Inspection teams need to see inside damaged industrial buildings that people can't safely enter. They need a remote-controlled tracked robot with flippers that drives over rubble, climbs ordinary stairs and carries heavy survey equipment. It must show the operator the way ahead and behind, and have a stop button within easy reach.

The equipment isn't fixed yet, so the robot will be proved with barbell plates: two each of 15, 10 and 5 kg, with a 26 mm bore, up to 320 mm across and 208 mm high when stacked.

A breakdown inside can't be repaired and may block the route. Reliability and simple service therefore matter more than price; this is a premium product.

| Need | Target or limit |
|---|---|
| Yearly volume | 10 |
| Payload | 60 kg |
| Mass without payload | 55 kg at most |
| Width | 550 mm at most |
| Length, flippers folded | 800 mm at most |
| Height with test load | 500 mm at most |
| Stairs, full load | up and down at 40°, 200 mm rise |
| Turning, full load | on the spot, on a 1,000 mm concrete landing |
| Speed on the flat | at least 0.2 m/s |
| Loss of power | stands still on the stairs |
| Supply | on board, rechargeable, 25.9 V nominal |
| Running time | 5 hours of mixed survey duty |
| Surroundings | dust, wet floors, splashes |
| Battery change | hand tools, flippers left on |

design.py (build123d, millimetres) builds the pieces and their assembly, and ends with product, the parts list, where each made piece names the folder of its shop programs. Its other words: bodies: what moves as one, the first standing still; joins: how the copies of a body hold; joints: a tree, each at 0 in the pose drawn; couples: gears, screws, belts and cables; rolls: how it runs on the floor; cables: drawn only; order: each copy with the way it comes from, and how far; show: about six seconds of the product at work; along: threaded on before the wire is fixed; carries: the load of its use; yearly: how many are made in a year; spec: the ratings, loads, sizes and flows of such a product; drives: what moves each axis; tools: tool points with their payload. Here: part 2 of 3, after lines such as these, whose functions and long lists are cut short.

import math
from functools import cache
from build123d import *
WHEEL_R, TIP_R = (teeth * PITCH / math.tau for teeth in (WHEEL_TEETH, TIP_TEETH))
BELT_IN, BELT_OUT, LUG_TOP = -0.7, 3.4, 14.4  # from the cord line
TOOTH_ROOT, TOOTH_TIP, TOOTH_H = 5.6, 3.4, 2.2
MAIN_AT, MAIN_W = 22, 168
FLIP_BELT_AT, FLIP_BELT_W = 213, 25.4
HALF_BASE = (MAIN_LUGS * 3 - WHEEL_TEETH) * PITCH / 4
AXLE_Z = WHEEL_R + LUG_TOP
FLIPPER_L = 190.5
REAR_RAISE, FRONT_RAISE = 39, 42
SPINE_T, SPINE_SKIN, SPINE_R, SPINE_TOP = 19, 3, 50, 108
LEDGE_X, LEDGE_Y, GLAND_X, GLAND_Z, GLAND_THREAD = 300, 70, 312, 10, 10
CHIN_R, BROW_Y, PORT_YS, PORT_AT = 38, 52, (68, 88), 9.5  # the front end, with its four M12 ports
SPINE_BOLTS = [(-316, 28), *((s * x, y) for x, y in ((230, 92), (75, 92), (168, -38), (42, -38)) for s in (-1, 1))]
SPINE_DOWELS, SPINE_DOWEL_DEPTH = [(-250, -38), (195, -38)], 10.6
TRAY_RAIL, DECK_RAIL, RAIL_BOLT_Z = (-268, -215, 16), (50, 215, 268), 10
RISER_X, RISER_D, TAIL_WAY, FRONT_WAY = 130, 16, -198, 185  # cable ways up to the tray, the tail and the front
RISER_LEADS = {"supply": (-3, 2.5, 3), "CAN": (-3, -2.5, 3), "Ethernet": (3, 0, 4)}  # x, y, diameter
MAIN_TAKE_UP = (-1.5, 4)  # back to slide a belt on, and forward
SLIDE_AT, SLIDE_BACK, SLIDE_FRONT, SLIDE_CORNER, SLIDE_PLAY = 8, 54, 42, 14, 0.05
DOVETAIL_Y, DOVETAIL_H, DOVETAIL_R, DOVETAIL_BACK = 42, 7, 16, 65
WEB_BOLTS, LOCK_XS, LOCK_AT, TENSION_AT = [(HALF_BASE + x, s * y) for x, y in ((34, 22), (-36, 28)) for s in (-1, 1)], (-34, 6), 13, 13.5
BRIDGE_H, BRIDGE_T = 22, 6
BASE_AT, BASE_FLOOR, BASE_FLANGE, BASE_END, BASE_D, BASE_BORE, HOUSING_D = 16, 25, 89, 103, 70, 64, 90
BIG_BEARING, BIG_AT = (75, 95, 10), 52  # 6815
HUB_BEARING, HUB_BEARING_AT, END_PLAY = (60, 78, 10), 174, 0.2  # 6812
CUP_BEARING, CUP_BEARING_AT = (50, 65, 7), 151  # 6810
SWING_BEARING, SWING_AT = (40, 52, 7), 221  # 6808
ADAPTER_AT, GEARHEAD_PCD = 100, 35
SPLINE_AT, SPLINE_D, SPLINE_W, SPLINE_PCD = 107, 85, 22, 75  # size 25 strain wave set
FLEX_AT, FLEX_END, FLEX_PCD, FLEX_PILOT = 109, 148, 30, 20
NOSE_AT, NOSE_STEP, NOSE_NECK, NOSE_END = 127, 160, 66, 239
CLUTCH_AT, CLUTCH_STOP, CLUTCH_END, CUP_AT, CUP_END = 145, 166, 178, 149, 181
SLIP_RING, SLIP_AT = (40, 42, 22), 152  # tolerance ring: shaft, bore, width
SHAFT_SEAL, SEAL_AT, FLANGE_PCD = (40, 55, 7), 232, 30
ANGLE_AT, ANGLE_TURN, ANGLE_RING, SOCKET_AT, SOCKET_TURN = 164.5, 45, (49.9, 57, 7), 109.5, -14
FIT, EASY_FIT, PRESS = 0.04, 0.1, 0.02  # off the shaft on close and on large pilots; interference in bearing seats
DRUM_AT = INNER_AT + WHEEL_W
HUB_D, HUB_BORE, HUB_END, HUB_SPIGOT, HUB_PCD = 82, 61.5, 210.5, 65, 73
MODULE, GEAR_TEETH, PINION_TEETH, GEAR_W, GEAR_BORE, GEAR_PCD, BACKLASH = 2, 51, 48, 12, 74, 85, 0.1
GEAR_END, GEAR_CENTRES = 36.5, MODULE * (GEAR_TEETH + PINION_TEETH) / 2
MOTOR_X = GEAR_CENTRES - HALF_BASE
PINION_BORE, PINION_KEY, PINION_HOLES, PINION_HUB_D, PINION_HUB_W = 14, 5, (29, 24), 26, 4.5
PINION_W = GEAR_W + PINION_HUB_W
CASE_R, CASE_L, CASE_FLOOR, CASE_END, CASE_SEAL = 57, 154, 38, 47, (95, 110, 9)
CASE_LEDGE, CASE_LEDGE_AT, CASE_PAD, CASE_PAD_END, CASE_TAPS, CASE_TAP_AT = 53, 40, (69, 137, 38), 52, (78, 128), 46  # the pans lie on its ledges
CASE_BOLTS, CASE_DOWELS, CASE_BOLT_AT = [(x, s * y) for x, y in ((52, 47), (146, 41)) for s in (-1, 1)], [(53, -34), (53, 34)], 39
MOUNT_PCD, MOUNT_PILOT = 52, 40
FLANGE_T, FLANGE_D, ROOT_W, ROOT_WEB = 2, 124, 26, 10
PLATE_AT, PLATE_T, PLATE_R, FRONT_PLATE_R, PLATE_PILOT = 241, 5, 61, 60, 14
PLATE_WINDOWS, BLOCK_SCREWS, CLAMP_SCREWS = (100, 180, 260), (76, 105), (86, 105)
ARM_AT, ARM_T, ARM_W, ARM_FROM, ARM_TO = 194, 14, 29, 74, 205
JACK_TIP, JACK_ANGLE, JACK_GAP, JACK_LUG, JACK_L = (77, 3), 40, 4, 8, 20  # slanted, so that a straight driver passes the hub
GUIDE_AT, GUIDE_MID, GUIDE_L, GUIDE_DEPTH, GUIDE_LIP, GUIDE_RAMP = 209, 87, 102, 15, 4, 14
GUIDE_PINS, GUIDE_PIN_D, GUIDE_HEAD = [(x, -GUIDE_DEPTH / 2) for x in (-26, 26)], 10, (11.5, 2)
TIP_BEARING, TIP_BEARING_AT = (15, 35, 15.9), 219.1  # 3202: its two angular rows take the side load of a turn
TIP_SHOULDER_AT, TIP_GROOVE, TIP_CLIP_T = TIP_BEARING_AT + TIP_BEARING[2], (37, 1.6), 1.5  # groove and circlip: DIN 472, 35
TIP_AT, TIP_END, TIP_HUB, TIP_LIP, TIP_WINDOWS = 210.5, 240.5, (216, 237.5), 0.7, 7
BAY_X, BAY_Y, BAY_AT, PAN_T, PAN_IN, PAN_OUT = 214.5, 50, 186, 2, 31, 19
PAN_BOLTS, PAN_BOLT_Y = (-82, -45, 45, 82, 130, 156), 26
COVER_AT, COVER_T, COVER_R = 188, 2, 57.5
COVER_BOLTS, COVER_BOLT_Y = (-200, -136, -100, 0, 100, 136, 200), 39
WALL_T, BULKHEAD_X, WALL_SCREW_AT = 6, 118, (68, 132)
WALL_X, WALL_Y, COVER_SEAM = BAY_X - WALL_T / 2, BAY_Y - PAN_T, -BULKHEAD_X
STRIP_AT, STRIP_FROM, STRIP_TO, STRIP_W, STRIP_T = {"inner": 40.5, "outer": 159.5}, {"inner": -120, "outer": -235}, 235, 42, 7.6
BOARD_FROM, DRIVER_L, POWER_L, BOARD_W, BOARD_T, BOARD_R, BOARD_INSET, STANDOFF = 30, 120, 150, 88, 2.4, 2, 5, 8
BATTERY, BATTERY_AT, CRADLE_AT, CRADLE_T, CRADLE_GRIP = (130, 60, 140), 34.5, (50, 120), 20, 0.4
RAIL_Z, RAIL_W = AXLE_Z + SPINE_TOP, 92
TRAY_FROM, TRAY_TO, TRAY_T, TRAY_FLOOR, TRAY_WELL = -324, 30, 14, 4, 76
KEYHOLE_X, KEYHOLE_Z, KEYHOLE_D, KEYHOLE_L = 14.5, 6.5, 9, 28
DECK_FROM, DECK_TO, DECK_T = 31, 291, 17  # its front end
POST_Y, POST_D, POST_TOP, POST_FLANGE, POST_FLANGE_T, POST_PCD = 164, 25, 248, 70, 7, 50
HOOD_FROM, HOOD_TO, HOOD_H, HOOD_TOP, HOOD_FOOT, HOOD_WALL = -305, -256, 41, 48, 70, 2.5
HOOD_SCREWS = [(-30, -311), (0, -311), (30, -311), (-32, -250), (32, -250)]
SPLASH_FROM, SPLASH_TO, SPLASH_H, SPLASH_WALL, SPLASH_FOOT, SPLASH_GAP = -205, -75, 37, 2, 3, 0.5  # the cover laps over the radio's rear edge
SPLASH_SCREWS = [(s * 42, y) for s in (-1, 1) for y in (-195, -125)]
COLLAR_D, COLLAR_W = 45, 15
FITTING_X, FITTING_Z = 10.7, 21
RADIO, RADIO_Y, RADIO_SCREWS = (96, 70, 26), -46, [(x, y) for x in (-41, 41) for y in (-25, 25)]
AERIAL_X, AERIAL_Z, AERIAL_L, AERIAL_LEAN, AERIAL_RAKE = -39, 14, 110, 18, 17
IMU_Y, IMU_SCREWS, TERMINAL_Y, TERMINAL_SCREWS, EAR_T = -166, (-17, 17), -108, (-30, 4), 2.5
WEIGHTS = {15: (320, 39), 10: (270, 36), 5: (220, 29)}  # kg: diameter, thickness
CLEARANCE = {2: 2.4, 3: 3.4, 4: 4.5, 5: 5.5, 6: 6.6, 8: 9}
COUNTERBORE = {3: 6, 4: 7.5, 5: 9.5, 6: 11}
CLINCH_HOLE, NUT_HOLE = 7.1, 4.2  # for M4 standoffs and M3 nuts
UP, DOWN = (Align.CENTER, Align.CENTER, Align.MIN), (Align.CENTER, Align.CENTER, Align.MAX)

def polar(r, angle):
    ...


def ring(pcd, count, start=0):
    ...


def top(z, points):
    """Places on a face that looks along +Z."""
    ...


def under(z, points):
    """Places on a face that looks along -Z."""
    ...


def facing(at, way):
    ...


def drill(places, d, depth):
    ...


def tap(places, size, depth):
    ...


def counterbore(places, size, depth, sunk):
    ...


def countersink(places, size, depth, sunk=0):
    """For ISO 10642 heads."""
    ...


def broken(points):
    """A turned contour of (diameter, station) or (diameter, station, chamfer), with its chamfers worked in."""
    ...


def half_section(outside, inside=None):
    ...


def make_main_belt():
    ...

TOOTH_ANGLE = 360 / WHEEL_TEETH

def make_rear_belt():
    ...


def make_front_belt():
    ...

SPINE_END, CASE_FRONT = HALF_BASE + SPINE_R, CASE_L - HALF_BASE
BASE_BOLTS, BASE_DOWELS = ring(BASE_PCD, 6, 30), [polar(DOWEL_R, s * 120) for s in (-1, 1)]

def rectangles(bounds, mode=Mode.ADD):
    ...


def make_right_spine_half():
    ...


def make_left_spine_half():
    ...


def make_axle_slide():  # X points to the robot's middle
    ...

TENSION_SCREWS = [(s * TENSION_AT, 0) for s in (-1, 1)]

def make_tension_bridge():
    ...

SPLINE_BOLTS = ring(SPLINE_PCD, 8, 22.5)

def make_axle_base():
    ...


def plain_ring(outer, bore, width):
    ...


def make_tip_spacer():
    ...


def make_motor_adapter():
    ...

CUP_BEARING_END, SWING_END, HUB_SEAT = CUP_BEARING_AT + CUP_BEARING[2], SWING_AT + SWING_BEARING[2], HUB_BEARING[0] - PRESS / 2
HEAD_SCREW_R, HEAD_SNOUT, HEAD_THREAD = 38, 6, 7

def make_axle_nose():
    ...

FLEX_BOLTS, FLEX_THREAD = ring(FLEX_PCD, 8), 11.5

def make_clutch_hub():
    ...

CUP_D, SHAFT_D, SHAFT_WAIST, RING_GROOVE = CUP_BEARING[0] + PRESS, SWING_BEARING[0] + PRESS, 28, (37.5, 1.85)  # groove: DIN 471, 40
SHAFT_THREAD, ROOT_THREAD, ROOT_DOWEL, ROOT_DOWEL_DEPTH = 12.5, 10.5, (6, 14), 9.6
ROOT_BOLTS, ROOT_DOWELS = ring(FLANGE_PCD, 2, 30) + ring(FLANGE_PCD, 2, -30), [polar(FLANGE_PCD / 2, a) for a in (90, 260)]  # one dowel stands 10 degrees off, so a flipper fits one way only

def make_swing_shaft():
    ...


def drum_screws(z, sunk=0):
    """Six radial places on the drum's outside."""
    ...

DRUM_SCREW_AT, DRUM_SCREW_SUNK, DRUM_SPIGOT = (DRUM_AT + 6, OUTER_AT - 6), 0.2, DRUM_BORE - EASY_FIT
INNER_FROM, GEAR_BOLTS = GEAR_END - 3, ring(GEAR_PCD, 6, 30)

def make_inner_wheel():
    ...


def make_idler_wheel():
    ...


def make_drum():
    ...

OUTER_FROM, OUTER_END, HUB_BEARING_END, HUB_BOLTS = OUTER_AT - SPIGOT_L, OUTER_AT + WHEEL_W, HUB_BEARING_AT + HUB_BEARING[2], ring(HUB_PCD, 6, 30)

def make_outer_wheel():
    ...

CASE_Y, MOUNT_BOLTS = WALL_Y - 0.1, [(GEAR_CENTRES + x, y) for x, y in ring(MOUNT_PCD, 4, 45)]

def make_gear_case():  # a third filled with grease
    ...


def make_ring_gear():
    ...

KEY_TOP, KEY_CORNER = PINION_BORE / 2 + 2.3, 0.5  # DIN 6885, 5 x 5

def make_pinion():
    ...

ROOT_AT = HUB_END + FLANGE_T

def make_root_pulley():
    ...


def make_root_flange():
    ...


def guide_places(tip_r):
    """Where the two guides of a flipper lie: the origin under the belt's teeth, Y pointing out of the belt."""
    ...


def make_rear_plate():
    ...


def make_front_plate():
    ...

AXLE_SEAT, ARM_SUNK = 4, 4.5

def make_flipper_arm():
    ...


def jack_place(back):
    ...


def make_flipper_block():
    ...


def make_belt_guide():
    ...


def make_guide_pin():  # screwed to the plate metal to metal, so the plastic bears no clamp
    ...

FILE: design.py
def tip_contours(r):
    """A dished idler: the belt's teeth ride between two lips."""
    run, lip = round(2 * (r + BELT_IN - TOOTH_H) - 0.1, 1), round(2 * (r + TIP_LIP))
    a, b, seat, bore = FLIP_BELT_AT - 0.3, FLIP_BELT_AT + FLIP_BELT_W + 0.3, TIP_BEARING_AT, TIP_BEARING[1] - 6 * PRESS  # acetal outgrows steel when warm
    groove, groove_at = TIP_GROOVE[0], seat - TIP_GROOVE[1]
    return ([(lip, TIP_AT, 0.5), (lip, a), (run, a), (run, b), (lip, b), (lip, TIP_END, 0.5)],
            [(lip - 18, TIP_AT), (lip - 28, TIP_AT + 4), (44, TIP_HUB[0]), (bore, TIP_HUB[0], 0.3), (bore, groove_at), (groove, groove_at), (groove, seat), (bore, seat), (bore, TIP_SHOULDER_AT), (30, TIP_SHOULDER_AT),
             (30, TIP_HUB[1]), (44, TIP_HUB[1]), (lip - 18, TIP_END)])


def tip_windows(r):
    with BuildSketch() as one:
        with BuildLine():
            sweep_line = ThreePointArc(polar(28, 0), polar(r / 2 + 7, 16), polar(r - 19, 42))
        SlotArc(sweep_line, 10)
    with BuildSketch() as windows:
        with PolarLocations(0, TIP_WINDOWS):
            add(one.sketch)
    return windows.sketch


def tip_wheel(r):
    with BuildPart() as wheel:
        revolve(half_section(*tip_contours(r)), Axis.Z)
        extrude(tip_windows(r), TIP_END - TIP_AT, dir=(0, 0, 1), mode=Mode.SUBTRACT)
    return wheel.part


@cache
def make_rear_tip_wheel():
    return tip_wheel(TIP_R)


@cache
def make_front_tip_wheel():
    return tip_wheel(WHEEL_R)


TIP_AXLE_AT, TIP_THREAD = ARM_AT + ARM_T - AXLE_SEAT, 12
TIP_AXLE_OUT = [(15 - 0.02, TIP_AXLE_AT, 0.5), (15 - 0.02, TIP_SHOULDER_AT), (19, TIP_SHOULDER_AT), (19, PLATE_AT, 0.5)]


@cache
def make_tip_axle():
    with BuildPart() as axle:
        revolve(half_section(TIP_AXLE_OUT), Axis.Z)
        tap(under(0, [(0, 0)]) + top(PLATE_AT - TIP_AXLE_AT, [(0, 0)]), 6, TIP_THREAD)
    return axle.part


# ---- Bays

WALL_SCREWS = [(s * x, z) for x in (BULKHEAD_X, WALL_X) for s in (-1, 1) for z in WALL_SCREW_AT]
CASE_SCREWS = [(x - HALF_BASE, CASE_TAP_AT) for x in CASE_TAPS]
STRIP_SCREWS = {name: [x for x in (-190, -95, 95, 190) if x > start] for name, start in STRIP_FROM.items()}
STRIP_NUTS = [(x, STRIP_AT[name]) for name, xs in STRIP_SCREWS.items() for x in xs]
PAN_NOTCH = (CASE_FRONT + 0.5, CASE_LEDGE_AT + 0.3)  # round the gear case: up to this x and this station
PAN_HOLES = [(WALL_SCREWS, CLEARANCE[3]), (CASE_SCREWS, CLEARANCE[4]), (STRIP_NUTS, NUT_HOLE)]


def on_pan(points, y=BAY_Y, side=1):
    return [facing((x, side * y, z), (0, side, 0)) for x, z in points]


@cache
def make_bay_pan():
    # Top or floor of a bay, in the axes of its side
    t, inner, outer = PAN_T, SPINE_T, BAY_AT
    with BuildPart() as pan:
        with BuildSketch(Plane.YZ) as section:
            Polygon((BAY_Y - PAN_IN, inner), (BAY_Y, inner), (BAY_Y, outer), (BAY_Y - PAN_OUT, outer), (BAY_Y - PAN_OUT, outer - t), (BAY_Y - t, outer - t), (BAY_Y - t, inner + t), (BAY_Y - PAN_IN, inner + t), align=None)
            corners = section.vertices().group_by(Axis.X)
            fillet(corners[-1], 2 * t)
            fillet(section.vertices().filter_by_position(Axis.X, BAY_Y - t - 0.1, BAY_Y - t + 0.1), t)
        extrude(amount=BAY_X, both=True)
        with BuildSketch():
            rectangles([(-BAY_X, PAN_NOTCH[0], 0, BAY_Y)])
        extrude(amount=PAN_NOTCH[1], mode=Mode.SUBTRACT)
        drill(top(inner + t, [(x, PAN_BOLT_Y) for x in PAN_BOLTS]), CLEARANCE[5], t)
        drill(top(outer, [(x, COVER_BOLT_Y) for x in COVER_BOLTS]), CLINCH_HOLE, t)
        for points, d in PAN_HOLES:
            drill(on_pan(points), d, t)
    return pan.part


@cache
def make_mirrored_pan():
    like = make_bay_pan()
    with BuildPart() as pan:
        mirror(like, about=Plane.XZ)
    return pan.part


def board_holes(length):
    return [(sx * (length / 2 - BOARD_INSET), sy * (BOARD_W / 2 - BOARD_INSET)) for sx in (-1, 1) for sy in (-1, 1)]


def wall_holes(*lengths):
    """For boards of these lengths, which all begin at one station."""
    return sorted({(BOARD_FROM + length / 2 + x, y) for length in lengths for x, y in board_holes(length)})


def wall_outline(short):
    """A cross wall lies in XY, with X as the station; it is notched for the pans' flanges, and the short one stands on the gear case."""
    near, far = SPINE_T + PAN_T + 0.3, BAY_AT - PAN_T - 0.3
    half = [(CASE_END, WALL_Y)] if short else [(SPINE_T, BAY_Y - PAN_IN - 0.5), (near, BAY_Y - PAN_IN - 0.5), (near, WALL_Y - 3), (near + 3, WALL_Y)]
    half += [(far - 3, WALL_Y), (far, WALL_Y - 3), (far, BAY_Y - PAN_OUT - 0.5), (BAY_AT, BAY_Y - PAN_OUT - 0.5)]
    with BuildSketch() as face:
        Polygon(*[(x, -y) for x, y in half], *half[::-1], align=None)
    return face.sketch


def wall_pocket(short):
    with BuildSketch() as face:
        rectangles([((CASE_END if short else SPINE_T) + 9, BAY_AT - 8, -30, 30), (WALL_SCREW_AT[0] + 6, WALL_SCREW_AT[1] - 6, -43, 43)])
        fillet(face.vertices(), 6.2)
    return face.sketch


WALL_POCKET, WALL_THREAD = 4.5, 7.5


def cross_wall(short, pocket_depth, boards):
    outline, pocket = wall_outline(short), wall_pocket(short)
    with BuildPart() as wall:
        extrude(outline, WALL_T)
        extrude(pocket.moved(Pos(0, 0, WALL_T)), pocket_depth, dir=(0, 0, -1), mode=Mode.SUBTRACT)
        tap([facing((x, s * WALL_Y, WALL_T / 2), (0, s, 0)) for x in WALL_SCREW_AT for s in (-1, 1)], 3, WALL_THREAD)
        if boards:
            tap(top(WALL_T, wall_holes(*boards)), 3, WALL_T)
    return wall.part


@cache
def make_bulkhead():
    return cross_wall(False, WALL_T, (DRIVER_L, POWER_L))


@cache
def make_front_wall():
    return cross_wall(False, WALL_POCKET, (DRIVER_L,))


@cache
def make_rear_wall():
    return cross_wall(True, WALL_POCKET, ())


STRIP_RAMP, STRIP_SUNK, STRIP_GROWTH = 2, 3.6, 2  # slots let the plastic grow with heat; their screws hold nothing else


def slide_strip(name):
    with BuildPart() as strip:
        with BuildSketch():
            rectangles([(STRIP_FROM[name], STRIP_TO, -STRIP_W / 2, STRIP_W / 2)])
        extrude(amount=STRIP_T)
        chamfer(strip.edges().filter_by(Axis.Y).group_by(Axis.Z)[-1], STRIP_RAMP)
        for width, depth in ((CLEARANCE[3], STRIP_T), (COUNTERBORE[3], STRIP_SUNK)):
            with BuildSketch(Plane.XY.offset(STRIP_T)):
                with Locations(*[(x, 0) for x in STRIP_SCREWS[name]]):
                    SlotCenterToCenter(STRIP_GROWTH, width)
            extrude(amount=-depth, mode=Mode.SUBTRACT)
    return strip.part


@cache
def make_inner_strip():
    return slide_strip("inner")


@cache
def make_slide_strip():
    return slide_strip("outer")


MOTOR_COVER_SCREWS, COVER_SCREWS = ([(x, s * COVER_BOLT_Y) for x in COVER_BOLTS for s in (-1, 1) if (x - COVER_SEAM) * end > 0] for end in (-1, 1))
COVER_HOLE, COVER_GAP = HUB_D + 3, 1


@cache
def make_motor_cover():
    with BuildPart() as cover:
        with BuildSketch():
            SlotCenterToCenter(2 * HALF_BASE, 2 * COVER_R)
            split(bisect_by=Plane.YZ.offset(COVER_SEAM - COVER_GAP / 2), keep=Keep.BOTTOM)
        extrude(amount=COVER_T)
        fillet(cover.edges().filter_by(Axis.Z).group_by(Axis.X)[-1], 2)
        drill(top(COVER_T, [(-HALF_BASE, 0)]), COVER_HOLE, COVER_T)
        drill(top(COVER_T, MOTOR_COVER_SCREWS), CLEARANCE[4], COVER_T)
    return cover.part


@cache
def make_side_cover():  # forked round the front hub, so that it comes off with the flippers on
    with BuildPart() as cover:
        with BuildSketch():
            SlotCenterToCenter(2 * HALF_BASE, 2 * COVER_R)
            split(bisect_by=Plane.YZ.offset(COVER_SEAM + COVER_GAP / 2), keep=Keep.TOP)
            with Locations((HALF_BASE + MAIN_TAKE_UP[0] + COVER_R, 0)):
                SlotCenterToCenter(2 * COVER_R, COVER_HOLE, mode=Mode.SUBTRACT)
        extrude(amount=COVER_T)
        corners = cover.edges().filter_by(Axis.Z).group_by(Axis.X)
        fillet(corners[0] + corners[-1], 2)
        drill(top(COVER_T, COVER_SCREWS), CLEARANCE[4], COVER_T)
    return cover.part


GASKET_T = 3  # closed-cell foam on the bay's rim, squeezed by a third when the covers meet their standoffs


@cache
def make_cover_gasket():
    with BuildPart() as gasket:
        with BuildSketch():
            RectangleRounded(2 * BAY_X, 2 * (BAY_Y - 2 * PAN_T), 3)
            for a, b in ((WALL_T - BAY_X, COVER_SEAM - 5), (COVER_SEAM + 5, BAY_X - WALL_T)):
                with Locations(((a + b) / 2, 0)):
                    RectangleRounded(b - a, 2 * (BAY_Y - PAN_OUT), 3, mode=Mode.SUBTRACT)
        extrude(amount=GASKET_T)
        drill(top(GASKET_T, MOTOR_COVER_SCREWS + COVER_SCREWS), CLINCH_HOLE + 0.6, GASKET_T)
    return gasket.part


@cache
def make_battery_cradle():  # one on the floor and one on the roof leave the ends open for the strap, the leads and a hand
    length, height, _ = BATTERY
    with BuildPart() as cradle:
        with BuildSketch():
            rectangles([(-length / 2 - 11, length / 2 + 11, height / 2 - 8, WALL_Y)])
            RectangleRounded(length - 2 * CRADLE_GRIP, height - 2 * CRADLE_GRIP, 3.6, mode=Mode.SUBTRACT)
        extrude(amount=CRADLE_T)
    return cradle.part


STOP_T, STOP_Y = 15, 24  # two inboard and two on the cover, each squeezed by 1.5 mm


@cache
def make_battery_stop():
    with BuildPart() as stop:
        with BuildSketch():
            RectangleRounded(70, 12, 3)
        extrude(amount=STOP_T)
    return stop.part


# Middles of the boards' keyed sockets: along the board (outboard), and down it
DRIVER_SOCKETS = {"supply": (0, -34), "motor A": (-42, -7.6), "motor B": (42, -7.6), "sensors A": (-32, 38), "sensors B": (32, 38), "CAN in": (-7, 38), "CAN out": (7, 38)}
POWER_SOCKETS = {"battery 1": (67, -11), "battery 2": (67, 11), "contactor in": (25, 0), "contactor out": (5, 0), "driver 1": (-32, -17), "driver 2": (-32, 0), "driver 3": (-32, 17),
                 "switch": (34, -38), "stop": (22, -38), "watchdog": (8, -38), "computer": (-24, -38), "tray": (-34, -38), "lamp": (-44, -38),
                 "charger": (30, 37), "coil": (4, 38), "CAN in": (-12, 38), "CAN out": (-25, 38), "resistor": (-48, 37)}
POWER_FUSES = {name: (x + shift, y + across) for name, (x, y) in POWER_SOCKETS.items() for kind, shift, across in (("battery", -16.4, 0), ("driver", 18.1, 3.6)) if kind in name}  # their holders' pegs


def bare_board(length, pegs=()):
    with BuildPart() as board:
        with BuildSketch():
            RectangleRounded(length, BOARD_W, BOARD_R)
        extrude(amount=BOARD_T)
        drill(top(BOARD_T, board_holes(length)), 3.2, BOARD_T)
        if pegs:
            drill(top(BOARD_T, [(x, -y) for x, y in pegs]), 2.4, BOARD_T)
    return board.part


@cache
def make_driver_board():
    return bare_board(DRIVER_L)


@cache
def make_power_board():
    return bare_board(POWER_L, POWER_FUSES.values())


SWITCHGEAR_T, CONTACTOR, CONTACTOR_X, CONTACTOR_EARS, RESISTOR, RESISTOR_X, RESISTOR_EARS = 4, (40, 58), 30, 50, (65, 27, 24), -25, 73
SWITCHGEAR_TAPS = [(x, s * span / 2) for x, span in ((CONTACTOR_X, CONTACTOR_EARS), (RESISTOR_X, RESISTOR_EARS)) for s in (-1, 1)]


@cache
def make_switchgear_plate():  # carries the contactor, and spreads the braking resistor's heat into the front wall
    with BuildPart() as plate:
        with BuildSketch():
            RectangleRounded(DRIVER_L, BOARD_W, BOARD_R)
        extrude(amount=SWITCHGEAR_T)
        drill(top(SWITCHGEAR_T, board_holes(DRIVER_L)), CLEARANCE[3], SWITCHGEAR_T)
        drill(top(SWITCHGEAR_T, SWITCHGEAR_TAPS), 3, SWITCHGEAR_T)
    return plate.part


# ---- Tray, deck and post

TRAY_BOLTS, DECK_BOLTS = ([(s * RAIL_BOLT_Z, y) for y in rail for s in (-1, 1)] for rail in (TRAY_RAIL, DECK_RAIL))
TRAY_TAPS = [(x, IMU_Y) for x in IMU_SCREWS] + [(x, TERMINAL_Y) for x in TERMINAL_SCREWS]
RADIO_BOLTS = [(x, RADIO_Y + y) for x, y in RADIO_SCREWS]
TRAY_END_TAPS, TRAY_END_Z = (-41, 41), 9


def keyhole_slots():
    with BuildSketch() as face:
        with Locations((-KEYHOLE_X, TRAY_FROM), (KEYHOLE_X, TRAY_FROM)):
            SlotOverall(48, 6, rotation=90)
    return face.sketch


def tray_well():
    with BuildSketch() as face:
        with Locations((0, -163)):
            Rectangle(TRAY_WELL, 160)
        with Locations((0, -156)):
            Rectangle(52, 286)
        fillet(face.vertices(), 4.2)
    return face.sketch


@cache
def make_tray():
    well = tray_well()
    with BuildPart() as tray:
        with Locations((0, (TRAY_FROM + TRAY_TO) / 2)):
            Box(RAIL_W, TRAY_TO - TRAY_FROM, TRAY_T, align=UP)
        extrude(well.moved(Pos(0, 0, TRAY_FLOOR)), TRAY_T, dir=(0, 0, 1), mode=Mode.SUBTRACT)
        drill([facing((s * KEYHOLE_X, TRAY_FROM, KEYHOLE_Z), (0, -1, 0)) for s in (-1, 1)], KEYHOLE_D, KEYHOLE_L)
        with Locations(*[facing((s * KEYHOLE_X, TRAY_FROM + KEYHOLE_L, KEYHOLE_Z), (0, 1, 0)) for s in (-1, 1)]):
            Cone(KEYHOLE_D / 2, 0, 0.3 * KEYHOLE_D, align=UP, mode=Mode.SUBTRACT)
        extrude(keyhole_slots(), TRAY_FLOOR, mode=Mode.SUBTRACT)
        drill(top(TRAY_FLOOR, [(0, -RISER_X)]), RISER_D, TRAY_FLOOR)
        drill(top(TRAY_FLOOR, TRAY_BOLTS), CLEARANCE[5], TRAY_FLOOR)
        drill(top(TRAY_T, TRAY_BOLTS[-2:]), COUNTERBORE[6], TRAY_T - TRAY_FLOOR)
        tap(top(TRAY_FLOOR, TRAY_TAPS), 3, TRAY_FLOOR)
        tap(top(TRAY_T, HOOD_SCREWS + SPLASH_SCREWS), 3, 7)
        counterbore(under(0, RADIO_BOLTS), 3, TRAY_T, 3)
        tap([facing((x, TRAY_FROM, TRAY_END_Z), (0, -1, 0)) for x in TRAY_END_TAPS], 4, 6)
    return tray.part


POST_BOLTS = ring(POST_PCD, 4, 45)
DECK_POCKETS = [(s * 31, y, length) for s in (-1, 1) for y, length in ((80, 86), (245, 80))]


def deck_pockets():
    with BuildSketch() as face:
        for x, y, length in DECK_POCKETS:
            with Locations((x, y)):
                RectangleRounded(22, length, 6.2)
        with Locations((0, 92)):
            RectangleRounded(32, 62, 6.2)
    return face.sketch


@cache
def make_deck():
    pockets = deck_pockets()
    with BuildPart() as deck:
        with Locations((0, (DECK_FROM + DECK_TO) / 2)):
            Box(RAIL_W, DECK_TO - DECK_FROM, DECK_T, align=UP)
        extrude(pockets.moved(Pos(0, 0, 3)), DECK_T, dir=(0, 0, 1), mode=Mode.SUBTRACT)
        drill(top(DECK_T, [(0, POST_Y)]), POST_FLANGE, POST_FLANGE_T)
        tap(top(DECK_T, [(x, POST_Y + y) for x, y in POST_BOLTS]), 8, DECK_T)
        counterbore(top(DECK_T, DECK_BOLTS), 5, DECK_T, 7)
    return deck.part


POST_AT = DECK_T - POST_FLANGE_T
POST_OUT = [(POST_FLANGE - 0.1, POST_AT, 0.5), (POST_FLANGE - 0.1, DECK_T), (POST_D, DECK_T), (POST_D, POST_TOP, 1)]  # 25 mm bar for standard 1-inch plates


@cache
def make_post():
    with BuildPart() as post:
        revolve(half_section(POST_OUT), Axis.Z)
        countersink(top(POST_FLANGE_T, POST_BOLTS), 8, POST_FLANGE_T)
    return post.part


@cache
def make_tail_hood():
    length = HOOD_TO - HOOD_FROM
    with BuildPart() as hood:
        for wall, mode in ((0, Mode.ADD), (HOOD_WALL, Mode.SUBTRACT)):
            foot, roof, height = HOOD_FOOT / 2 - wall, HOOD_TOP / 2 - wall, HOOD_H - wall
            with BuildSketch(Plane.XZ.offset(-HOOD_FROM - wall)) as section:
                Polygon((-foot, 0), (foot, 0), (foot, 3), (roof, height - 6), (roof, height), (-roof, height), (-roof, height - 6), (-foot, 3), align=None)
                fillet(section.vertices().group_by(Axis.Y)[-1], 1.5)
            extrude(amount=2 * wall - length, mode=mode)
        with BuildSketch():
            with Locations((0, HOOD_FROM - 5)):
                RectangleRounded(HOOD_FOOT, 12, 2)
            with Locations(*[(x, y - 1) for x, y in HOOD_SCREWS[3:]]):
                RectangleRounded(9, 12, 2)
        extrude(amount=3)
        drill(top(3, HOOD_SCREWS), CLEARANCE[3], 3)
        drill([facing((s * FITTING_X, HOOD_FROM, FITTING_Z), (0, -1, 0)) for s in (-1, 1)], 16.3, HOOD_WALL)  # 16 mm panel cut-out
    return hood.part


def splash_outline(wall=0):
    """The inside of the splash cover, or with its wall the outside; it bulges round the radio's network socket."""
    with BuildSketch() as face:
        rectangles([(-30 - wall, 34.5 + wall, SPLASH_FROM - wall, SPLASH_TO + wall), (0, 38.2 + wall, -88 - wall, SPLASH_TO + wall)])
    return face.sketch


@cache
def make_splash_cover():  # its rear wall reaches down into the tray's well
    outside, hollow, back = splash_outline(SPLASH_WALL), splash_outline(), RADIO_Y - RADIO[1] / 2 - SPLASH_GAP
    with BuildPart() as cover:
        extrude(outside, SPLASH_H, dir=(0, 0, 1))
        with BuildSketch():
            rectangles([(-RAIL_W / 2, RAIL_W / 2, SPLASH_FROM - SPLASH_WALL, back)])
        extrude(amount=SPLASH_FOOT)
        extrude(hollow, SPLASH_H - SPLASH_WALL, dir=(0, 0, 1), mode=Mode.SUBTRACT)
        with Locations((0, back, 0)):
            Box(RADIO[0], 20, RADIO[2] + SPLASH_GAP, align=(Align.CENTER, Align.MIN, Align.MIN), mode=Mode.SUBTRACT)
        with Locations((0, SPLASH_FROM, SPLASH_GAP)):
            Box(TRAY_WELL - 1, SPLASH_WALL, TRAY_T - TRAY_FLOOR, align=(Align.CENTER, Align.MAX, Align.MAX))
        drill(top(SPLASH_FOOT, SPLASH_SCREWS), CLEARANCE[3], SPLASH_FOOT)
    return cover.part


# ---- Bought parts

@cache
def screw(kind, d, length):
    head = {"cap": {3: 5.5, 4: 7, 5: 8.5, 6: 10}, "button": {3: 5.7, 4: 7.6, 5: 9.5, 6: 10.5}}.get(kind, {}).get(d)
    key = {3: 2.5, 4: 3, 5: 4, 6: 5, 8: 6}[d] * (1 if kind == "cap" else 0.8) if kind != "set" else d / 2
    height = {"cap": d, "button": 0.55 * d}.get(kind, 0)
    with BuildPart() as part:
        Cylinder(d / 2, length, align=DOWN)
        if kind == "cap":
            Cylinder(head / 2, d, align=UP)
            chamfer(part.edges().sort_by(Axis.Z)[-1], d / 10)
        elif kind == "button":
            with BuildSketch(Plane.XZ):
                with BuildLine():
                    Polyline((0.42 * d, height), (0, height), (0, 0), (head / 2, 0), (head / 2, 0.08 * d))
                    RadiusArc((head / 2, 0.08 * d), (0.42 * d, height), -0.9 * d)
                make_face()
            revolve(axis=Axis.Z)
        elif kind == "sunk":
            Cone(d / 2, 1.12 * d, 0.62 * d, align=DOWN)
        with BuildSketch(Plane.XY.offset(height)):
            RegularPolygon(key / 2, 6, major_radius=False)
        extrude(amount=-0.45 * d, mode=Mode.SUBTRACT)
    return part.part


@cache
def turned(*points):
    """A bought round part from its (diameter, z) contour."""
    with BuildPart() as part:
        with BuildSketch(Plane.XZ):
            Polygon(*[(d / 2, z) for d, z in broken(points)], align=None)
        revolve(axis=Axis.Z)
    return part.part


def tube(bore, outer, width, edge=0.3):
    return turned((bore, 0, edge), (outer, 0, edge), (outer, width, edge), (bore, width, edge))


def dowel(d, length):
    return turned((0, 0), (d, 0, 0.4), (d, length, 0.4), (0, length))


def ball_row(bore, outer, width, rows, play=0):
    """Half the section of a bearing's balls, which lie in a groove of each ring."""
    with BuildSketch(Plane.XZ) as row:
        with Locations(((bore + outer) / 4, width / 2)), GridLocations(0, 0.45 * width, 1, rows):
            Circle(0.15 * (outer - bore) + play)
    return row.sketch


@cache
def inner_ring(bore, outer, width, rows=1):
    split, groove = bore + 0.32 * (outer - bore), ball_row(bore, outer, width, rows, 0.03)
    with BuildPart() as race:
        revolve(half_section([(split, 0), (split, width)], [(bore, 0, 0.3), (bore, width, 0.3)]), Axis.Z)
        revolve(groove, Axis.Z, mode=Mode.SUBTRACT)
    return race.part


@cache
def outer_ring(bore, outer, width, rows=1):
    split, land, balls = bore + 0.32 * (outer - bore) + 0.2, outer - 0.28 * (outer - bore), ball_row(bore, outer, width, rows)
    with BuildPart() as race:
        revolve(half_section([(outer, 0, 0.3), (outer, width, 0.3)], [(land, 0), (land, 0.3), (split, 0.3), (split, width - 0.3), (land, width - 0.3), (land, width)]), Axis.Z)
        revolve(balls, Axis.Z)
    return race.part


def lip_seal(shaft, bore, width):
    """Its lip looks along -Z."""
    return turned((bore + 0.2, 0, 0.4), (bore + 0.2, width), (shaft + 0.6, width), (shaft - 0.4, width / 2), (shaft - 0.4, width / 3), (shaft + 2, 1), (shaft + 4, width - 1.5), (bore - 2.5, width - 1.5), (bore - 2.5, 0))


@cache
def bore_circlip(groove, back, lug, thickness):
    """DIN 472 as it lies in its groove, with its lugs."""
    with BuildPart() as clip:
        with BuildSketch():
            Circle(groove / 2)
            with Locations((back / 4, 0)):
                Circle(groove / 2 - 0.75 * back, mode=Mode.SUBTRACT)
            with Locations(*[polar(groove / 2 - lug / 2 - 0.1, s * 28) for s in (-1, 1)]):
                Circle(lug / 2 - 0.1)
                Circle(1, mode=Mode.SUBTRACT)
            Polygon((0, 0), polar(groove, -16), polar(groove, 16), align=None, mode=Mode.SUBTRACT)
        extrude(amount=thickness)
    return clip.part


@cache
def spiral_ring(outer, groove, thickness):
    with BuildPart() as clip:
        with BuildSketch():
            Circle(outer / 2)
            Circle(groove / 2, mode=Mode.SUBTRACT)
            rectangles([(0, outer, -2, 2)], Mode.SUBTRACT)
        extrude(amount=thickness)
    return clip.part


@cache
def socket_screw(key, *points):
    """A turned screw with a hexagon socket in its top."""
    body = turned(*points)
    with BuildPart() as part:
        add(body)
        with BuildSketch(part.faces().sort_by(Axis.Z)[-1]):
            RegularPolygon(key / 2, 6, major_radius=False)
        extrude(amount=-0.8 * key, mode=Mode.SUBTRACT)
    return part.part


@cache
def thin_nut(d, across, height):
    with BuildPart() as nut:
        with BuildSketch():
            RegularPolygon(across / 2, 6, major_radius=False)
            Circle(d / 2, mode=Mode.SUBTRACT)
        extrude(amount=height)
    return nut.part


FLIPPER_MOTOR = {"gearhead": (42, 41), "motor": (43, 27), "brake": (28, 18), "encoder": (25, 8)}  # diameter, length
TRACK_MOTOR = {"gearhead": (62, 79), "motor": (60, 36), "brake": (42, 12), "encoder": (28, 7)}


def stage(unit, name):
    """One can of a gearmotor, behind the mounting face at Z 0."""
    names = list(unit)
    start, (d, length) = -sum(unit[n][1] for n in names[:names.index(name)]), unit[name]
    return turned((0, start - length), (d, start - length, 1), (d, start, 0.5), (0, start))


@cache
def gearhead(d, length, pilot, pilot_h, shaft, pcd, size):
    with BuildPart() as head:
        Cylinder(d / 2, length, align=DOWN)
        Cylinder(pilot / 2, pilot_h, align=UP)
        drill(top(pilot_h, [(0, 0)]), shaft + 0.1, pilot_h + 15)
        drill(top(0, ring(pcd, 4, 45)), size, 11)
    return head.part


@cache
def output_shaft(collar, collar_to, d, end, key, key_top, end_thread):
    with BuildPart() as shaft:
        with Locations((0, 0, -14.9)):
            Cylinder(collar / 2, collar_to + 14.9, align=UP)
            Cylinder(d / 2, end + 14.9, align=UP)
        with Locations((0, 0, collar_to + 0.5)):
            Box(key_top, key, end - collar_to - 1, align=(Align.MIN, Align.CENTER, Align.MIN))
        if end_thread:
            drill(top(end, [(0, 0)]), end_thread, 12)
    return shaft.part


WAVE_AT, WAVE_SET = 110, 15


@cache
def make_wave_generator():
    with BuildPart() as wave:
        revolve(half_section([(61.4, 0, 0.5), (61.4, 11, 0.5), (26, 11), (26, 19)], [(12, 0), (12, 19)]), Axis.Z)
        Box(7.8, 4, 19, align=(Align.MIN, Align.CENTER, Align.MIN), mode=Mode.SUBTRACT)
        drill([facing((-13, 0, WAVE_SET), (-1, 0, 0))], 4, 8)
    return wave.part


@cache
def make_flexspline():
    end = FLEX_END - FLEX_AT
    with BuildPart() as cup:
        revolve(half_section([(63.2, 0), (63.2, end - 3, 1), (40, end - 3), (40, end)], [(61.8, 0), (61.8, end - 4, 1), (40, end - 4), (40, end - 6), (20, end - 6), (20, end)]), Axis.Z)
        drill(top(end, FLEX_BOLTS), CLEARANCE[6], 6)
    return cup.part


@cache
def make_circular_spline():
    with BuildPart() as spline:
        revolve(half_section([(SPLINE_D, 0, 0.4), (SPLINE_D, SPLINE_W, 0.4)], [(63.6, 0), (63.6, SPLINE_W)]), Axis.Z)
        drill(top(SPLINE_W, ring(SPLINE_PCD, 16)), CLEARANCE[4], SPLINE_W)
    return spline.part


@cache
def make_standoff():
    with BuildPart() as pillar:
        with BuildSketch():
            RegularPolygon(2.75, 6, major_radius=False)
        extrude(amount=STANDOFF)
        Cylinder(1.5, 5, align=DOWN)
        drill(top(STANDOFF, [(0, 0)]), 3, 6)
    return pillar.part


@cache
def make_battery():
    with BuildPart() as pack:
        with BuildSketch():
            RectangleRounded(BATTERY[0], BATTERY[1], 4)
        extrude(amount=BATTERY[2])
    return pack.part


@cache
def make_pull_strap():  # round the pack, with a bight for two fingers
    x, z = BATTERY[0] / 2, BATTERY[2]
    with BuildPart() as strap:
        with BuildSketch(Plane.XZ):
            for t, mode in ((1, Mode.ADD), (0, Mode.SUBTRACT)):
                half = [(x + t, -t), (x + t, z + t), (x - 20, z + 10 + t)]
                Polygon(*half, *[(-a, b) for a, b in half[::-1]], align=None, mode=mode)
        extrude(amount=12.5, both=True)
    return strap.part


@cache
def make_contactor():
    d, height = CONTACTOR
    with BuildPart() as contactor:
        Cylinder(d / 2, height - 10, align=UP)
        Box(CONTACTOR_EARS + 9, 12, EAR_T, align=UP)
        with Locations((0, -10), (0, 10)):
            Cylinder(2.5, height, align=UP)  # M5 studs
        drill(top(EAR_T, [(-CONTACTOR_EARS / 2, 0), (CONTACTOR_EARS / 2, 0)]), CLEARANCE[3], EAR_T)
    return contactor.part


SOCKET_L, PLUG_L, PLUG_R, PLUG_W = 10, 7, 48.2, 22


def plug_nose(play):
    """The keyed end of an axle's plug."""
    with BuildSketch(Plane.XY.offset(SOCKET_L)) as face:
        with Locations((PLUG_R, 0)):
            Rectangle(4 + play, PLUG_W - 2 + play)
        chamfer(face.vertices().group_by(Axis.Y)[-1].sort_by(Axis.X)[-1], 2)
    return face.sketch


@cache
def make_axle_socket():  # with its stick-on saddle
    nose = plug_nose(0.2)
    with BuildPart() as socket:
        with BuildSketch():
            rectangles([(SPLINE_D / 2 - 3, PLUG_R + 3.3, -PLUG_W / 2 - 1, PLUG_W / 2 + 1)])
            Circle(SPLINE_D / 2, mode=Mode.SUBTRACT)
        extrude(amount=SOCKET_L)
        extrude(nose, -5, mode=Mode.SUBTRACT)
    return socket.part


@cache
def make_axle_plug():
    nose = plug_nose(0)
    with BuildPart() as plug:
        with Locations((PLUG_R, 0, SOCKET_L)):
            Box(5.6, PLUG_W, PLUG_L, align=UP)
        extrude(nose, -5)
    return plug.part


HEAD_H, HEAD_R = 9, 42


@cache
def make_angle_head():
    with BuildPart() as head:
        with BuildSketch():
            rectangles([(NOSE_NECK / 2 + 0.5, HEAD_R, -7, 7)])
        extrude(amount=HEAD_H)
        with Locations(facing((ANGLE_RING[1] / 2 + 0.5, 0, ANGLE_AT - NOSE_STEP), (1, 0, 0))):
            Cylinder(HEAD_SNOUT / 2, 6, align=UP)
        drill(top(HEAD_H, [(HEAD_SCREW_R, 0)]), CLEARANCE[3], HEAD_H)
        with Locations((HEAD_R, 0, HEAD_H / 2)):
            Box(3, 6.2, 4.2, mode=Mode.SUBTRACT)
    return head.part


@cache
def make_angle_plug():
    with BuildPart() as plug:
        with Locations((HEAD_R + 2.8, 0, HEAD_H / 2)):
            Box(5.6, 8, 7)
        with Locations((HEAD_R, 0, HEAD_H / 2)):
            Box(3, 6, 4)
    return plug.part


@cache
def make_computer():
    with BuildPart() as computer:
        with BuildSketch():
            RectangleRounded(DRIVER_L, BOARD_W, 3)
        extrude(amount=2)
        Box(100, 76, 26, align=UP)
        with Locations(*[(x, 0, 26) for x in range(0, 48, 6)]):
            Box(3, 76, 4, align=DOWN, mode=Mode.SUBTRACT)
        drill(top(2, board_holes(DRIVER_L)), CLEARANCE[3], 2)
    return computer.part


RADIO_PORTS = [(-25, 8, 5), (-6, 8, 6), (14, 12, 4)]  # x, diameter, height


@cache
def make_radio():
    width, depth, height = RADIO
    with BuildPart() as radio:
        Box(width, depth, height, align=UP)
        fillet(radio.edges().filter_by(Axis.Y).group_by(Axis.Z)[-1], 2)
        with Locations((0, -3, height)):
            Box(70, 28, 0.4, align=DOWN, mode=Mode.SUBTRACT)
        for x, d, rise in RADIO_PORTS:
            with Locations(facing((x, -depth / 2, AERIAL_Z), (0, -1, 0))):
                Cylinder(d / 2, rise, align=UP)
        with Locations((30, -depth / 2, AERIAL_Z - 1)):
            Box(15, 6, 13)
        with Locations(facing((AERIAL_X, -depth / 2, AERIAL_Z), (0, -1, 0))):
            Cylinder(6.35 / 2, 7, align=UP)  # SMA socket, 1/4-36
        drill(under(0, RADIO_SCREWS), 3, 8)
    return radio.part


@cache
def make_aerial():
    with BuildPart() as aerial:
        Cylinder(5, 20, align=UP)
        with Locations((0, 0, 20)):
            Sphere(5.6)
        with BuildPart(mode=Mode.PRIVATE) as rod:
            Cone(4.6, 3.6, AERIAL_L, align=UP)
            fillet(rod.edges().sort_by(Axis.Z)[-1], 2.5)
        with Locations(Pos(0, 0, 20) * Rot(AERIAL_RAKE - 90, 0, 0)):
            add(rod.part)
        drill(under(0, [(0, 0)]), 6.35, 7.5)
    return aerial.part


@cache
def footed(length, width, height, holes):
    """A small unit with two screw ears."""
    with BuildPart() as unit:
        Box(length, width, height, align=UP)
        Box(holes + 8, 10, EAR_T, align=UP)
        drill(top(EAR_T, [(-holes / 2, 0), (holes / 2, 0)]), CLEARANCE[3], EAR_T)
    return unit.part


@cache
def make_gland():
    with BuildPart() as gland:
        revolve(half_section([(12, 0), (12, 15.5), (16.6, 15.5), (16.6, 26), (12, 32)], [(4.4, 0), (4.4, 32, 0.3)]), Axis.Z)
        with BuildSketch(Plane.XY.offset(GLAND_THREAD)):
            RegularPolygon(7.5, 6, major_radius=False, rotation=30)
            Circle(4, mode=Mode.SUBTRACT)
        extrude(amount=3.5)
    return gland.part


@cache
def make_grommet():
    with BuildPart() as grommet:
        revolve(half_section([(RISER_D + 0.6, 0, 0.8), (RISER_D + 0.6, TRAY_FLOOR), (20, TRAY_FLOOR), (20, TRAY_FLOOR + 1.5, 0.5)]), Axis.Z)
        for x, y, d in RISER_LEADS.values():
            drill(top(TRAY_FLOOR + 1.5, [(x, y)]), d, TRAY_FLOOR + 1.5)
    return grommet.part


@cache
def make_post_collar():  # with its clamp screw
    clamp, place = screw("cap", 5, 16), facing((17.5, 7, COLLAR_W / 2), (0, 1, 0))
    with BuildPart() as collar:
        with BuildSketch():
            Circle(COLLAR_D / 2)
            Circle(POST_D / 2, mode=Mode.SUBTRACT)
            rectangles([(0, COLLAR_D, -1, 1)], Mode.SUBTRACT)
        extrude(amount=COLLAR_W)
        drill([place * Pos(0, 0, 12)], 9, 12)
        with Locations(place):
            add(clamp)
    return collar.part


def barbell_plate(kg):
    d, t = WEIGHTS[kg]
    return turned((26, 0), (64, 0), (70, 3), (d - 50, 3), (d - 42, 0), (d, 0, 3), (d, t, 3), (d - 42, t), (d - 50, t - 3), (70, t - 3), (64, t), (26, t))


# ---- Where things sit

SIDES = [Plane((0, 0, AXLE_Z), x_dir=(0, 1, 0), z_dir=(s, 0, 0)).location for s in (-1, 1)]  # left, right
HALVES = [Plane((0, 0, AXLE_Z), x_dir=(0, s, 0), z_dir=(s, 0, 0)).location for s in (-1, 1)]
CORNER_NAMES = ["rear left", "rear right", "front left", "front right"]
CORNER_SIGNS = [(s, e) for e in (-1, 1) for s in (-1, 1)]

CENTRES = [SIDES[s > 0] * Pos(e * HALF_BASE, 0) for s, e in CORNER_SIGNS]
AXLES = [c * Rot(0, 0, 90 + 90 * e) for c, (s, e) in zip(CENTRES, CORNER_SIGNS)]  # X points to the robot's middle
PULLEYS = [c * Rot(0, 0, (e > 0) * TOOTH_ANGLE / 2) for c, (s, e) in zip(CENTRES, CORNER_SIGNS)]
FLIPPERS = [c * Rot(0, 0, s * (FRONT_RAISE if e > 0 else 180 - REAR_RAISE)) for c, (s, e) in zip(CENTRES, CORNER_SIGNS)]
TIPS = [f * Pos(FLIPPER_L, 0) for f in FLIPPERS]
TIP_RADII = [TIP_R, TIP_R, WHEEL_R, WHEEL_R]
FLIPPER_BELTS = [f * (Pos(0, 0, FLIP_BELT_AT) if s > 0 else Pos(0, 0, FLIP_BELT_AT + FLIP_BELT_W) * Rot(180, 0, 0)) for f, (s, e) in zip(FLIPPERS, CORNER_SIGNS)]
GUIDES = [f * g for f, r in zip(FLIPPERS, TIP_RADII) for g in guide_places(r)]
MOTORS = [side * Pos(MOTOR_X, 0, CASE_END) * Rot(180, 0, 0) for side in SIDES]  # on the gearhead's face, looking inboard
PINIONS = [motor * Rot(0, 0, 180 / PINION_TEETH) for motor in MOTORS]
GEARS = [pulley * Pos(0, 0, GEAR_END) * Rot(180, 0, 0) for pulley in PULLEYS[:2]]
PINION_AT = CASE_END - GEAR_END - PINION_HUB_W
PANS = [(side, way) for side in SIDES for way in (1, -1)]
BRIDGE = Plane((0, SPINE_END, AXLE_Z), x_dir=(1, 0, 0), z_dir=(0, 1, 0)).location
FRONT_PORTS = [facing((s * PORT_AT, LEDGE_X, AXLE_Z + y), (0, 1, 0)) for y in PORT_YS for s in (-1, 1)]  # charging socket, main switch, lamp, camera
LOCK_L, LOCK_TIP = 12, 1.5
LOCK_SCREWS = [facing((s * LOCK_AT, HALF_BASE + x, AXLE_Z - DOVETAIL_Y + SLIDE_PLAY + LOCK_AT - SLIDE_AT - LOCK_TIP / 2 - LOCK_L), (0, 0, -1)) for s in (-1, 1) for x in LOCK_XS]
SOCKETS = [axle * Rot(0, 0, SOCKET_TURN) for axle in AXLES]
HEADS = [axle * Rot(0, 0, ANGLE_TURN) for axle in AXLES]


def on_pans(points, y):
    return [side * place for side, way in PANS for place in on_pan(points, y, way)]


def strip_places(name):
    return [side * Plane((0, way * BAY_Y, STRIP_AT[name]), x_dir=(1, 0, 0), z_dir=(0, way, 0)).location for side, way in PANS]


def wall_place(side, x, way):
    """A cross wall centred at x, its pocket looking forward (1) or back (-1)."""
    return side * Plane((x - way * WALL_T / 2, 0, 0), x_dir=(0, 0, 1), z_dir=(way, 0, 0)).location


def shelf(wall, length):
    return wall * Pos(BOARD_FROM + length / 2, 0, WALL_T)


REAR_WALLS = [wall_place(side, -WALL_X, 1) for side in SIDES]
BULKHEADS = [wall_place(side, -way * BULKHEAD_X, way) for side in SIDES for way in (1, -1)]
FRONT_WALLS = [wall_place(side, WALL_X, -1) for side in SIDES]
SHELVES = [*(shelf(wall, DRIVER_L) for wall in (BULKHEADS[0], BULKHEADS[2], FRONT_WALLS[1])), shelf(BULKHEADS[1], POWER_L),
           shelf(BULKHEADS[3], DRIVER_L), shelf(FRONT_WALLS[0], DRIVER_L)]  # three drivers, power board, computer, switchgear
BOARD_POSTS = [board * Pos(x, y) for board, length in zip(SHELVES, [DRIVER_L] * 3 + [POWER_L]) for x, y in board_holes(length)]
CONTACTOR_PLACE, RESISTOR_PLACE = (SHELVES[5] * Pos(x, 0, SWITCHGEAR_T) * Rot(0, 0, 90) for x in (CONTACTOR_X, RESISTOR_X))
RAIL = Pos(0, 0, RAIL_Z)
FITTINGS = [RAIL * facing((s * FITTING_X, HOOD_FROM, TRAY_T + FITTING_Z), (0, -1, 0)) for s in (-1, 1)]
STACK = [15, 15, 10, 10, 5, 5]
STACK_PLACES = [RAIL * Pos(0, POST_Y, DECK_T + sum(WEIGHTS[kg][1] for kg in STACK[:k])) for k in range(len(STACK))]
LEDGE_Z = AXLE_Z + LEDGE_Y


def at(frames, station, part):
    return [frame * Pos(0, 0, station) * part for frame in frames]


def each(frames, places, part):
    return [frame * place * part for frame in frames for place in places]


if __name__ == "__main__":
    assembly = Compound(children=[
        HALVES[0] * make_left_spine_half(),  # Left spine half-1
        HALVES[1] * make_right_spine_half(),  # Right spine half-1
        *each(HALVES[1:], top(-10, SPINE_DOWELS), dowel(5, 20)),  # Spine dowel
        *each(HALVES[1:], top(SPINE_T - 9, SPINE_BOLTS), screw("cap", 5, 20)),  # Spine screw
        *each(HALVES[1:], top(SLIDE_AT, WEB_BOLTS), screw("sunk", 5, 14)),  # Web screw
        *[Pos(s * GLAND_Z, -GLAND_X, LEDGE_Z - GLAND_THREAD) * make_gland() for s in (-1, 1)],  # Tail gland
        FRONT_PORTS[0] * turned((0, -9), (12, -9), (12, 0), (16, 0), (16, 12, 1), (9, 12), (9, 4), (0, 4)),  # Charge socket-1
        FRONT_PORTS[1] * turned((0, -9), (12, -9), (12, 0), (16, 0), (16, 6, 1), (10, 6), (10, 10, 1), (0, 10)),  # Main switch-1
        FRONT_PORTS[2] * turned((0, -16), (10, -16), (10, -9), (12, -9), (12, 0), (17, 0), (17, 14, 0.5), (14, 14), (10, 15.5), (0, 16)),  # Front lamp-1
        FRONT_PORTS[3] * turned((0, -16), (10, -16), (10, -9), (12, -9), (12, 0), (17, 0), (17, 18, 0.5), (13, 18), (10, 16), (6, 16), (3, 17), (0, 17.2)),  # Front camera-1
        *at(AXLES[2:], SLIDE_AT, make_axle_slide()),  # Axle slide
        BRIDGE * make_tension_bridge(),  # Tension bridge-1
        *each([BRIDGE], top(BRIDGE_T, TENSION_SCREWS), screw("cap", 5, 25)),  # Tension screw
        *at(LOCK_SCREWS, 0, socket_screw(3, (0, -LOCK_L), (LOCK_TIP, -LOCK_L), (6, 3 - LOCK_TIP / 2 - LOCK_L), (6, 0, 0.5), (0, 0))),  # Lock screw

        *at(AXLES, BASE_AT, make_axle_base()),  # Axle base
        *each(AXLES, top(BASE_FLOOR - 16, BASE_DOWELS), dowel(5, 16)),  # Base dowel
        *each(AXLES, top(BASE_FLOOR, BASE_BOLTS), screw("cap", 6, 16)),  # Base screw
        *at(AXLES, BIG_AT, inner_ring(*BIG_BEARING)),  # Inboard bearing inner
        *at(AXLES, BIG_AT, outer_ring(*BIG_BEARING)),  # Inboard bearing outer
        *at(AXLES, ADAPTER_AT, make_motor_adapter()),  # Motor adapter
        *at(AXLES, ADAPTER_AT, gearhead(*FLIPPER_MOTOR["gearhead"], 28, 2, 12, GEARHEAD_PCD, 4)),  # Flipper gearhead
        *at(AXLES, ADAPTER_AT, stage(FLIPPER_MOTOR, "motor")),  # Flipper motor
        *at(AXLES, ADAPTER_AT, stage(FLIPPER_MOTOR, "brake")),  # Flipper brake
        *at(AXLES, ADAPTER_AT, stage(FLIPPER_MOTOR, "encoder")),  # Flipper motor encoder
        *at(AXLES, ADAPTER_AT, output_shaft(12, 10, 12, 28, 4, 7.5, 0)),  # Flipper gearhead shaft
        *each(AXLES, top(SPLINE_AT, ring(GEARHEAD_PCD, 4, 45)), screw("sunk", 4, 16)),  # Adapter screw
        *at(AXLES, WAVE_AT, make_wave_generator()),  # Wave generator
        *each(AXLES, [facing((-12, 0, WAVE_AT + WAVE_SET), (-1, 0, 0))], screw("set", 4, 6)),  # Wave set screw
        *at(AXLES, SPLINE_AT, make_circular_spline()),  # Circular spline
        *at(FLIPPERS, FLEX_AT, make_flexspline()),  # Flexspline
        *each(FLIPPERS, under(FLEX_END - 6, FLEX_BOLTS), screw("cap", 6, 16)),  # Flexspline screw
        *at(FLIPPERS, CLUTCH_AT, make_clutch_hub()),  # Clutch hub
        *at(FLIPPERS, SLIP_AT, tube(SLIP_RING[0] - 0.06, SLIP_RING[1] + 0.06, SLIP_RING[2])),  # Tolerance ring
        *each(FLIPPERS, under(CLUTCH_STOP, [(0, 0)]), socket_screw(4, (0, -23), (6, -23, 0.5), (6, -12), (8, -12), (8, 0), (13, 0), (13, 5.5, 0.5), (0, 5.5))),  # Hub screw
        *at(FLIPPERS, CUP_AT, make_swing_shaft()),  # Swing shaft
        *at(FLIPPERS, ANGLE_AT - ANGLE_RING[2] / 2, tube(*ANGLE_RING)),  # Angle encoder ring
        *at(HEADS, NOSE_STEP, make_angle_head()),  # Angle encoder head
        *each(HEADS, top(NOSE_STEP + HEAD_H, [(HEAD_SCREW_R, 0)]), screw("cap", 3, 14)),  # Head screw
        *at(HEADS, NOSE_STEP, make_angle_plug()),  # Angle plug
        *at(SOCKETS, SOCKET_AT, make_axle_socket()),  # Axle socket
        *at(SOCKETS, SOCKET_AT, make_axle_plug()),  # Axle plug
        *at(AXLES, NOSE_AT, make_axle_nose()),  # Axle nose
        *each(AXLES, top(NOSE_STEP, SPLINE_BOLTS), screw("cap", 4, 65)),  # Nose screw
        *at(AXLES, CUP_BEARING_AT, inner_ring(*CUP_BEARING)),  # Cup bearing inner
        *at(AXLES, CUP_BEARING_AT, outer_ring(*CUP_BEARING)),  # Cup bearing outer
        *at(AXLES, SWING_AT, inner_ring(*SWING_BEARING)),  # Swing bearing inner
        *at(AXLES, SWING_AT, outer_ring(*SWING_BEARING)),  # Swing bearing outer
        *at(FLIPPERS, SWING_END, spiral_ring(45.5, RING_GROOVE[0], 1.75)),  # Shaft ring
        *at(AXLES, SEAL_AT, lip_seal(*SHAFT_SEAL)),  # Shaft seal

        *at(PULLEYS[:2], INNER_FROM, make_inner_wheel()),  # Inner wheel
        *at(PULLEYS[2:], MAIN_AT, make_idler_wheel()),  # Idler wheel
        *at(PULLEYS, DRUM_AT, make_drum()),  # Drum
        *at(PULLEYS, OUTER_FROM, make_outer_wheel()),  # Outer wheel
        *each(PULLEYS, [place for z in DRUM_SCREW_AT for place in drum_screws(z, DRUM_SCREW_SUNK)], screw("sunk", 4, 8)),  # Drum screw
        *at(AXLES, HUB_BEARING_AT, inner_ring(*HUB_BEARING)),  # Hub bearing inner
        *at(AXLES, HUB_BEARING_AT, outer_ring(*HUB_BEARING)),  # Hub bearing outer
        *at(CENTRES[:2], MAIN_AT, make_main_belt()),  # Main belt

        *at(AXLES[:2], SPINE_T, make_gear_case()),  # Gear case
        *each(AXLES[:2], top(SPINE_T - 8, CASE_DOWELS), dowel(5, 16)),  # Case dowel
        *each(AXLES[:2], top(CASE_BOLT_AT, CASE_BOLTS), screw("cap", 5, 30)),  # Case screw
        *at(AXLES[:2], CASE_FLOOR, lip_seal(*CASE_SEAL)),  # Case seal
        *at(GEARS, 0, make_ring_gear()),  # Ring gear
        *each(GEARS, top(GEAR_W, GEAR_BOLTS), screw("sunk", 4, 20)),  # Gear screw
        *at(MOTORS, 0, gearhead(*TRACK_MOTOR["gearhead"], MOUNT_PILOT, 5, 17, MOUNT_PCD, 5)),  # Track gearhead
        *at(MOTORS, 0, stage(TRACK_MOTOR, "motor")),  # Track motor
        *at(MOTORS, 0, stage(TRACK_MOTOR, "brake")),  # Track brake
        *at(MOTORS, 0, stage(TRACK_MOTOR, "encoder")),  # Track encoder
        *at(PINIONS, 0, output_shaft(17, PINION_AT, PINION_BORE, PINION_AT + PINION_W - 0.5, PINION_KEY, KEY_TOP - 0.3, 5)),  # Track gearhead shaft
        *each(AXLES[:2], under(CASE_FLOOR, MOUNT_BOLTS), screw("sunk", 5, 16)),  # Gearhead screw
        *at(PINIONS, PINION_AT, make_pinion()),  # Pinion
        *at(PINIONS, PINION_AT + PINION_W, tube(5.3, 20, 1.5, 0.1)),  # Pinion washer
        *at(PINIONS, PINION_AT + PINION_W + 1.5, screw("button", 5, 10)),  # Pinion screw

        *at(PULLEYS, HUB_END, make_root_flange()),  # Root flange
        *at(PULLEYS, ROOT_AT, make_root_pulley()),  # Root pulley
        *each(PULLEYS, top(ROOT_AT + ROOT_WEB, HUB_BOLTS), screw("cap", 4, 20)),  # Root pulley screw
        *at(FLIPPERS[:2], PLATE_AT, make_rear_plate()),  # Rear plate
        *at(FLIPPERS[2:], PLATE_AT, make_front_plate()),  # Front plate
        *each(FLIPPERS, top(PLATE_AT + PLATE_T - ROOT_DOWEL[1], ROOT_DOWELS), dowel(*ROOT_DOWEL)),  # Root dowel
        *each(FLIPPERS, top(PLATE_AT + PLATE_T, ROOT_BOLTS), screw("sunk", 5, 14)),  # Root screw
        *at(FLIPPERS, ARM_AT, make_flipper_block()),  # Flipper block
        *each(FLIPPERS, top(PLATE_AT + PLATE_T, [(x, 0) for x in BLOCK_SCREWS]), screw("sunk", 5, 14)),  # Block screw
        *at(FLIPPERS, ARM_AT, make_flipper_arm()),  # Flipper arm
        *each(FLIPPERS, under(ARM_AT + ARM_SUNK, [(x, 0) for x in CLAMP_SCREWS]), screw("cap", 5, 20)),  # Arm screw
        *each(FLIPPERS, [Pos(0, 0, ARM_AT) * jack_place(JACK_L)], screw("set", 4, JACK_L)),  # Jack screw
        *each(FLIPPERS, [Pos(0, 0, ARM_AT) * jack_place(JACK_GAP + JACK_LUG)], thin_nut(4, 7, 2)),  # Jack nut
        *at(GUIDES, GUIDE_AT, make_belt_guide()),  # Belt guide
        *each(GUIDES, top(GUIDE_AT, GUIDE_PINS), make_guide_pin()),  # Guide pin
        *each(GUIDES, top(PLATE_AT + PLATE_T, GUIDE_PINS), screw("sunk", 5, 14)),  # Guide screw
        *at(TIPS, TIP_AXLE_AT, make_tip_axle()),  # Tip axle
        *at(TIPS, ARM_AT + ARM_T, make_tip_spacer()),  # Tip spacer
        *at(TIPS, PLATE_AT + PLATE_T, screw("button", 6, 14)),  # Outer tip screw
        *each(TIPS, under(ARM_AT + 4, [(0, 0)]), screw("button", 6, 16)),  # Inner tip screw
        *at(TIPS, TIP_BEARING_AT, inner_ring(*TIP_BEARING, rows=2)),  # Tip bearing inner
        *at(TIPS, TIP_BEARING_AT, outer_ring(*TIP_BEARING, rows=2)),  # Tip bearing outer
        *at(TIPS, TIP_BEARING_AT - TIP_CLIP_T, bore_circlip(TIP_GROOVE[0], 3.4, 5.4, TIP_CLIP_T)),  # Tip circlip
        *at(TIPS[:2], TIP_AT, make_rear_tip_wheel()),  # Rear tip wheel
        *at(TIPS[2:], TIP_AT, make_front_tip_wheel()),  # Front tip wheel
        *at(FLIPPER_BELTS[:2], 0, make_rear_belt()),  # Rear belt
        *at(FLIPPER_BELTS[2:], 0, make_front_belt()),  # Front belt

        *at(SIDES, 0, make_bay_pan()),  # Bay pan
        *at(SIDES, 0, make_mirrored_pan()),  # Mirrored pan
        *each(SIDES, top(BAY_AT - PAN_T, [(x, way * COVER_BOLT_Y) for way in (1, -1) for x in COVER_BOLTS]), plain_ring(CLINCH_HOLE, 4, COVER_AT - BAY_AT + PAN_T)),  # Cover standoff
        *each(on_pans(STRIP_NUTS, WALL_Y), [Rot(180, 0, 0)], turned((3, -0.9), (NUT_HOLE, -0.9), (NUT_HOLE, 0), (6.3, 0), (6.3, 1.5), (3, 1.5))),  # Strip nut
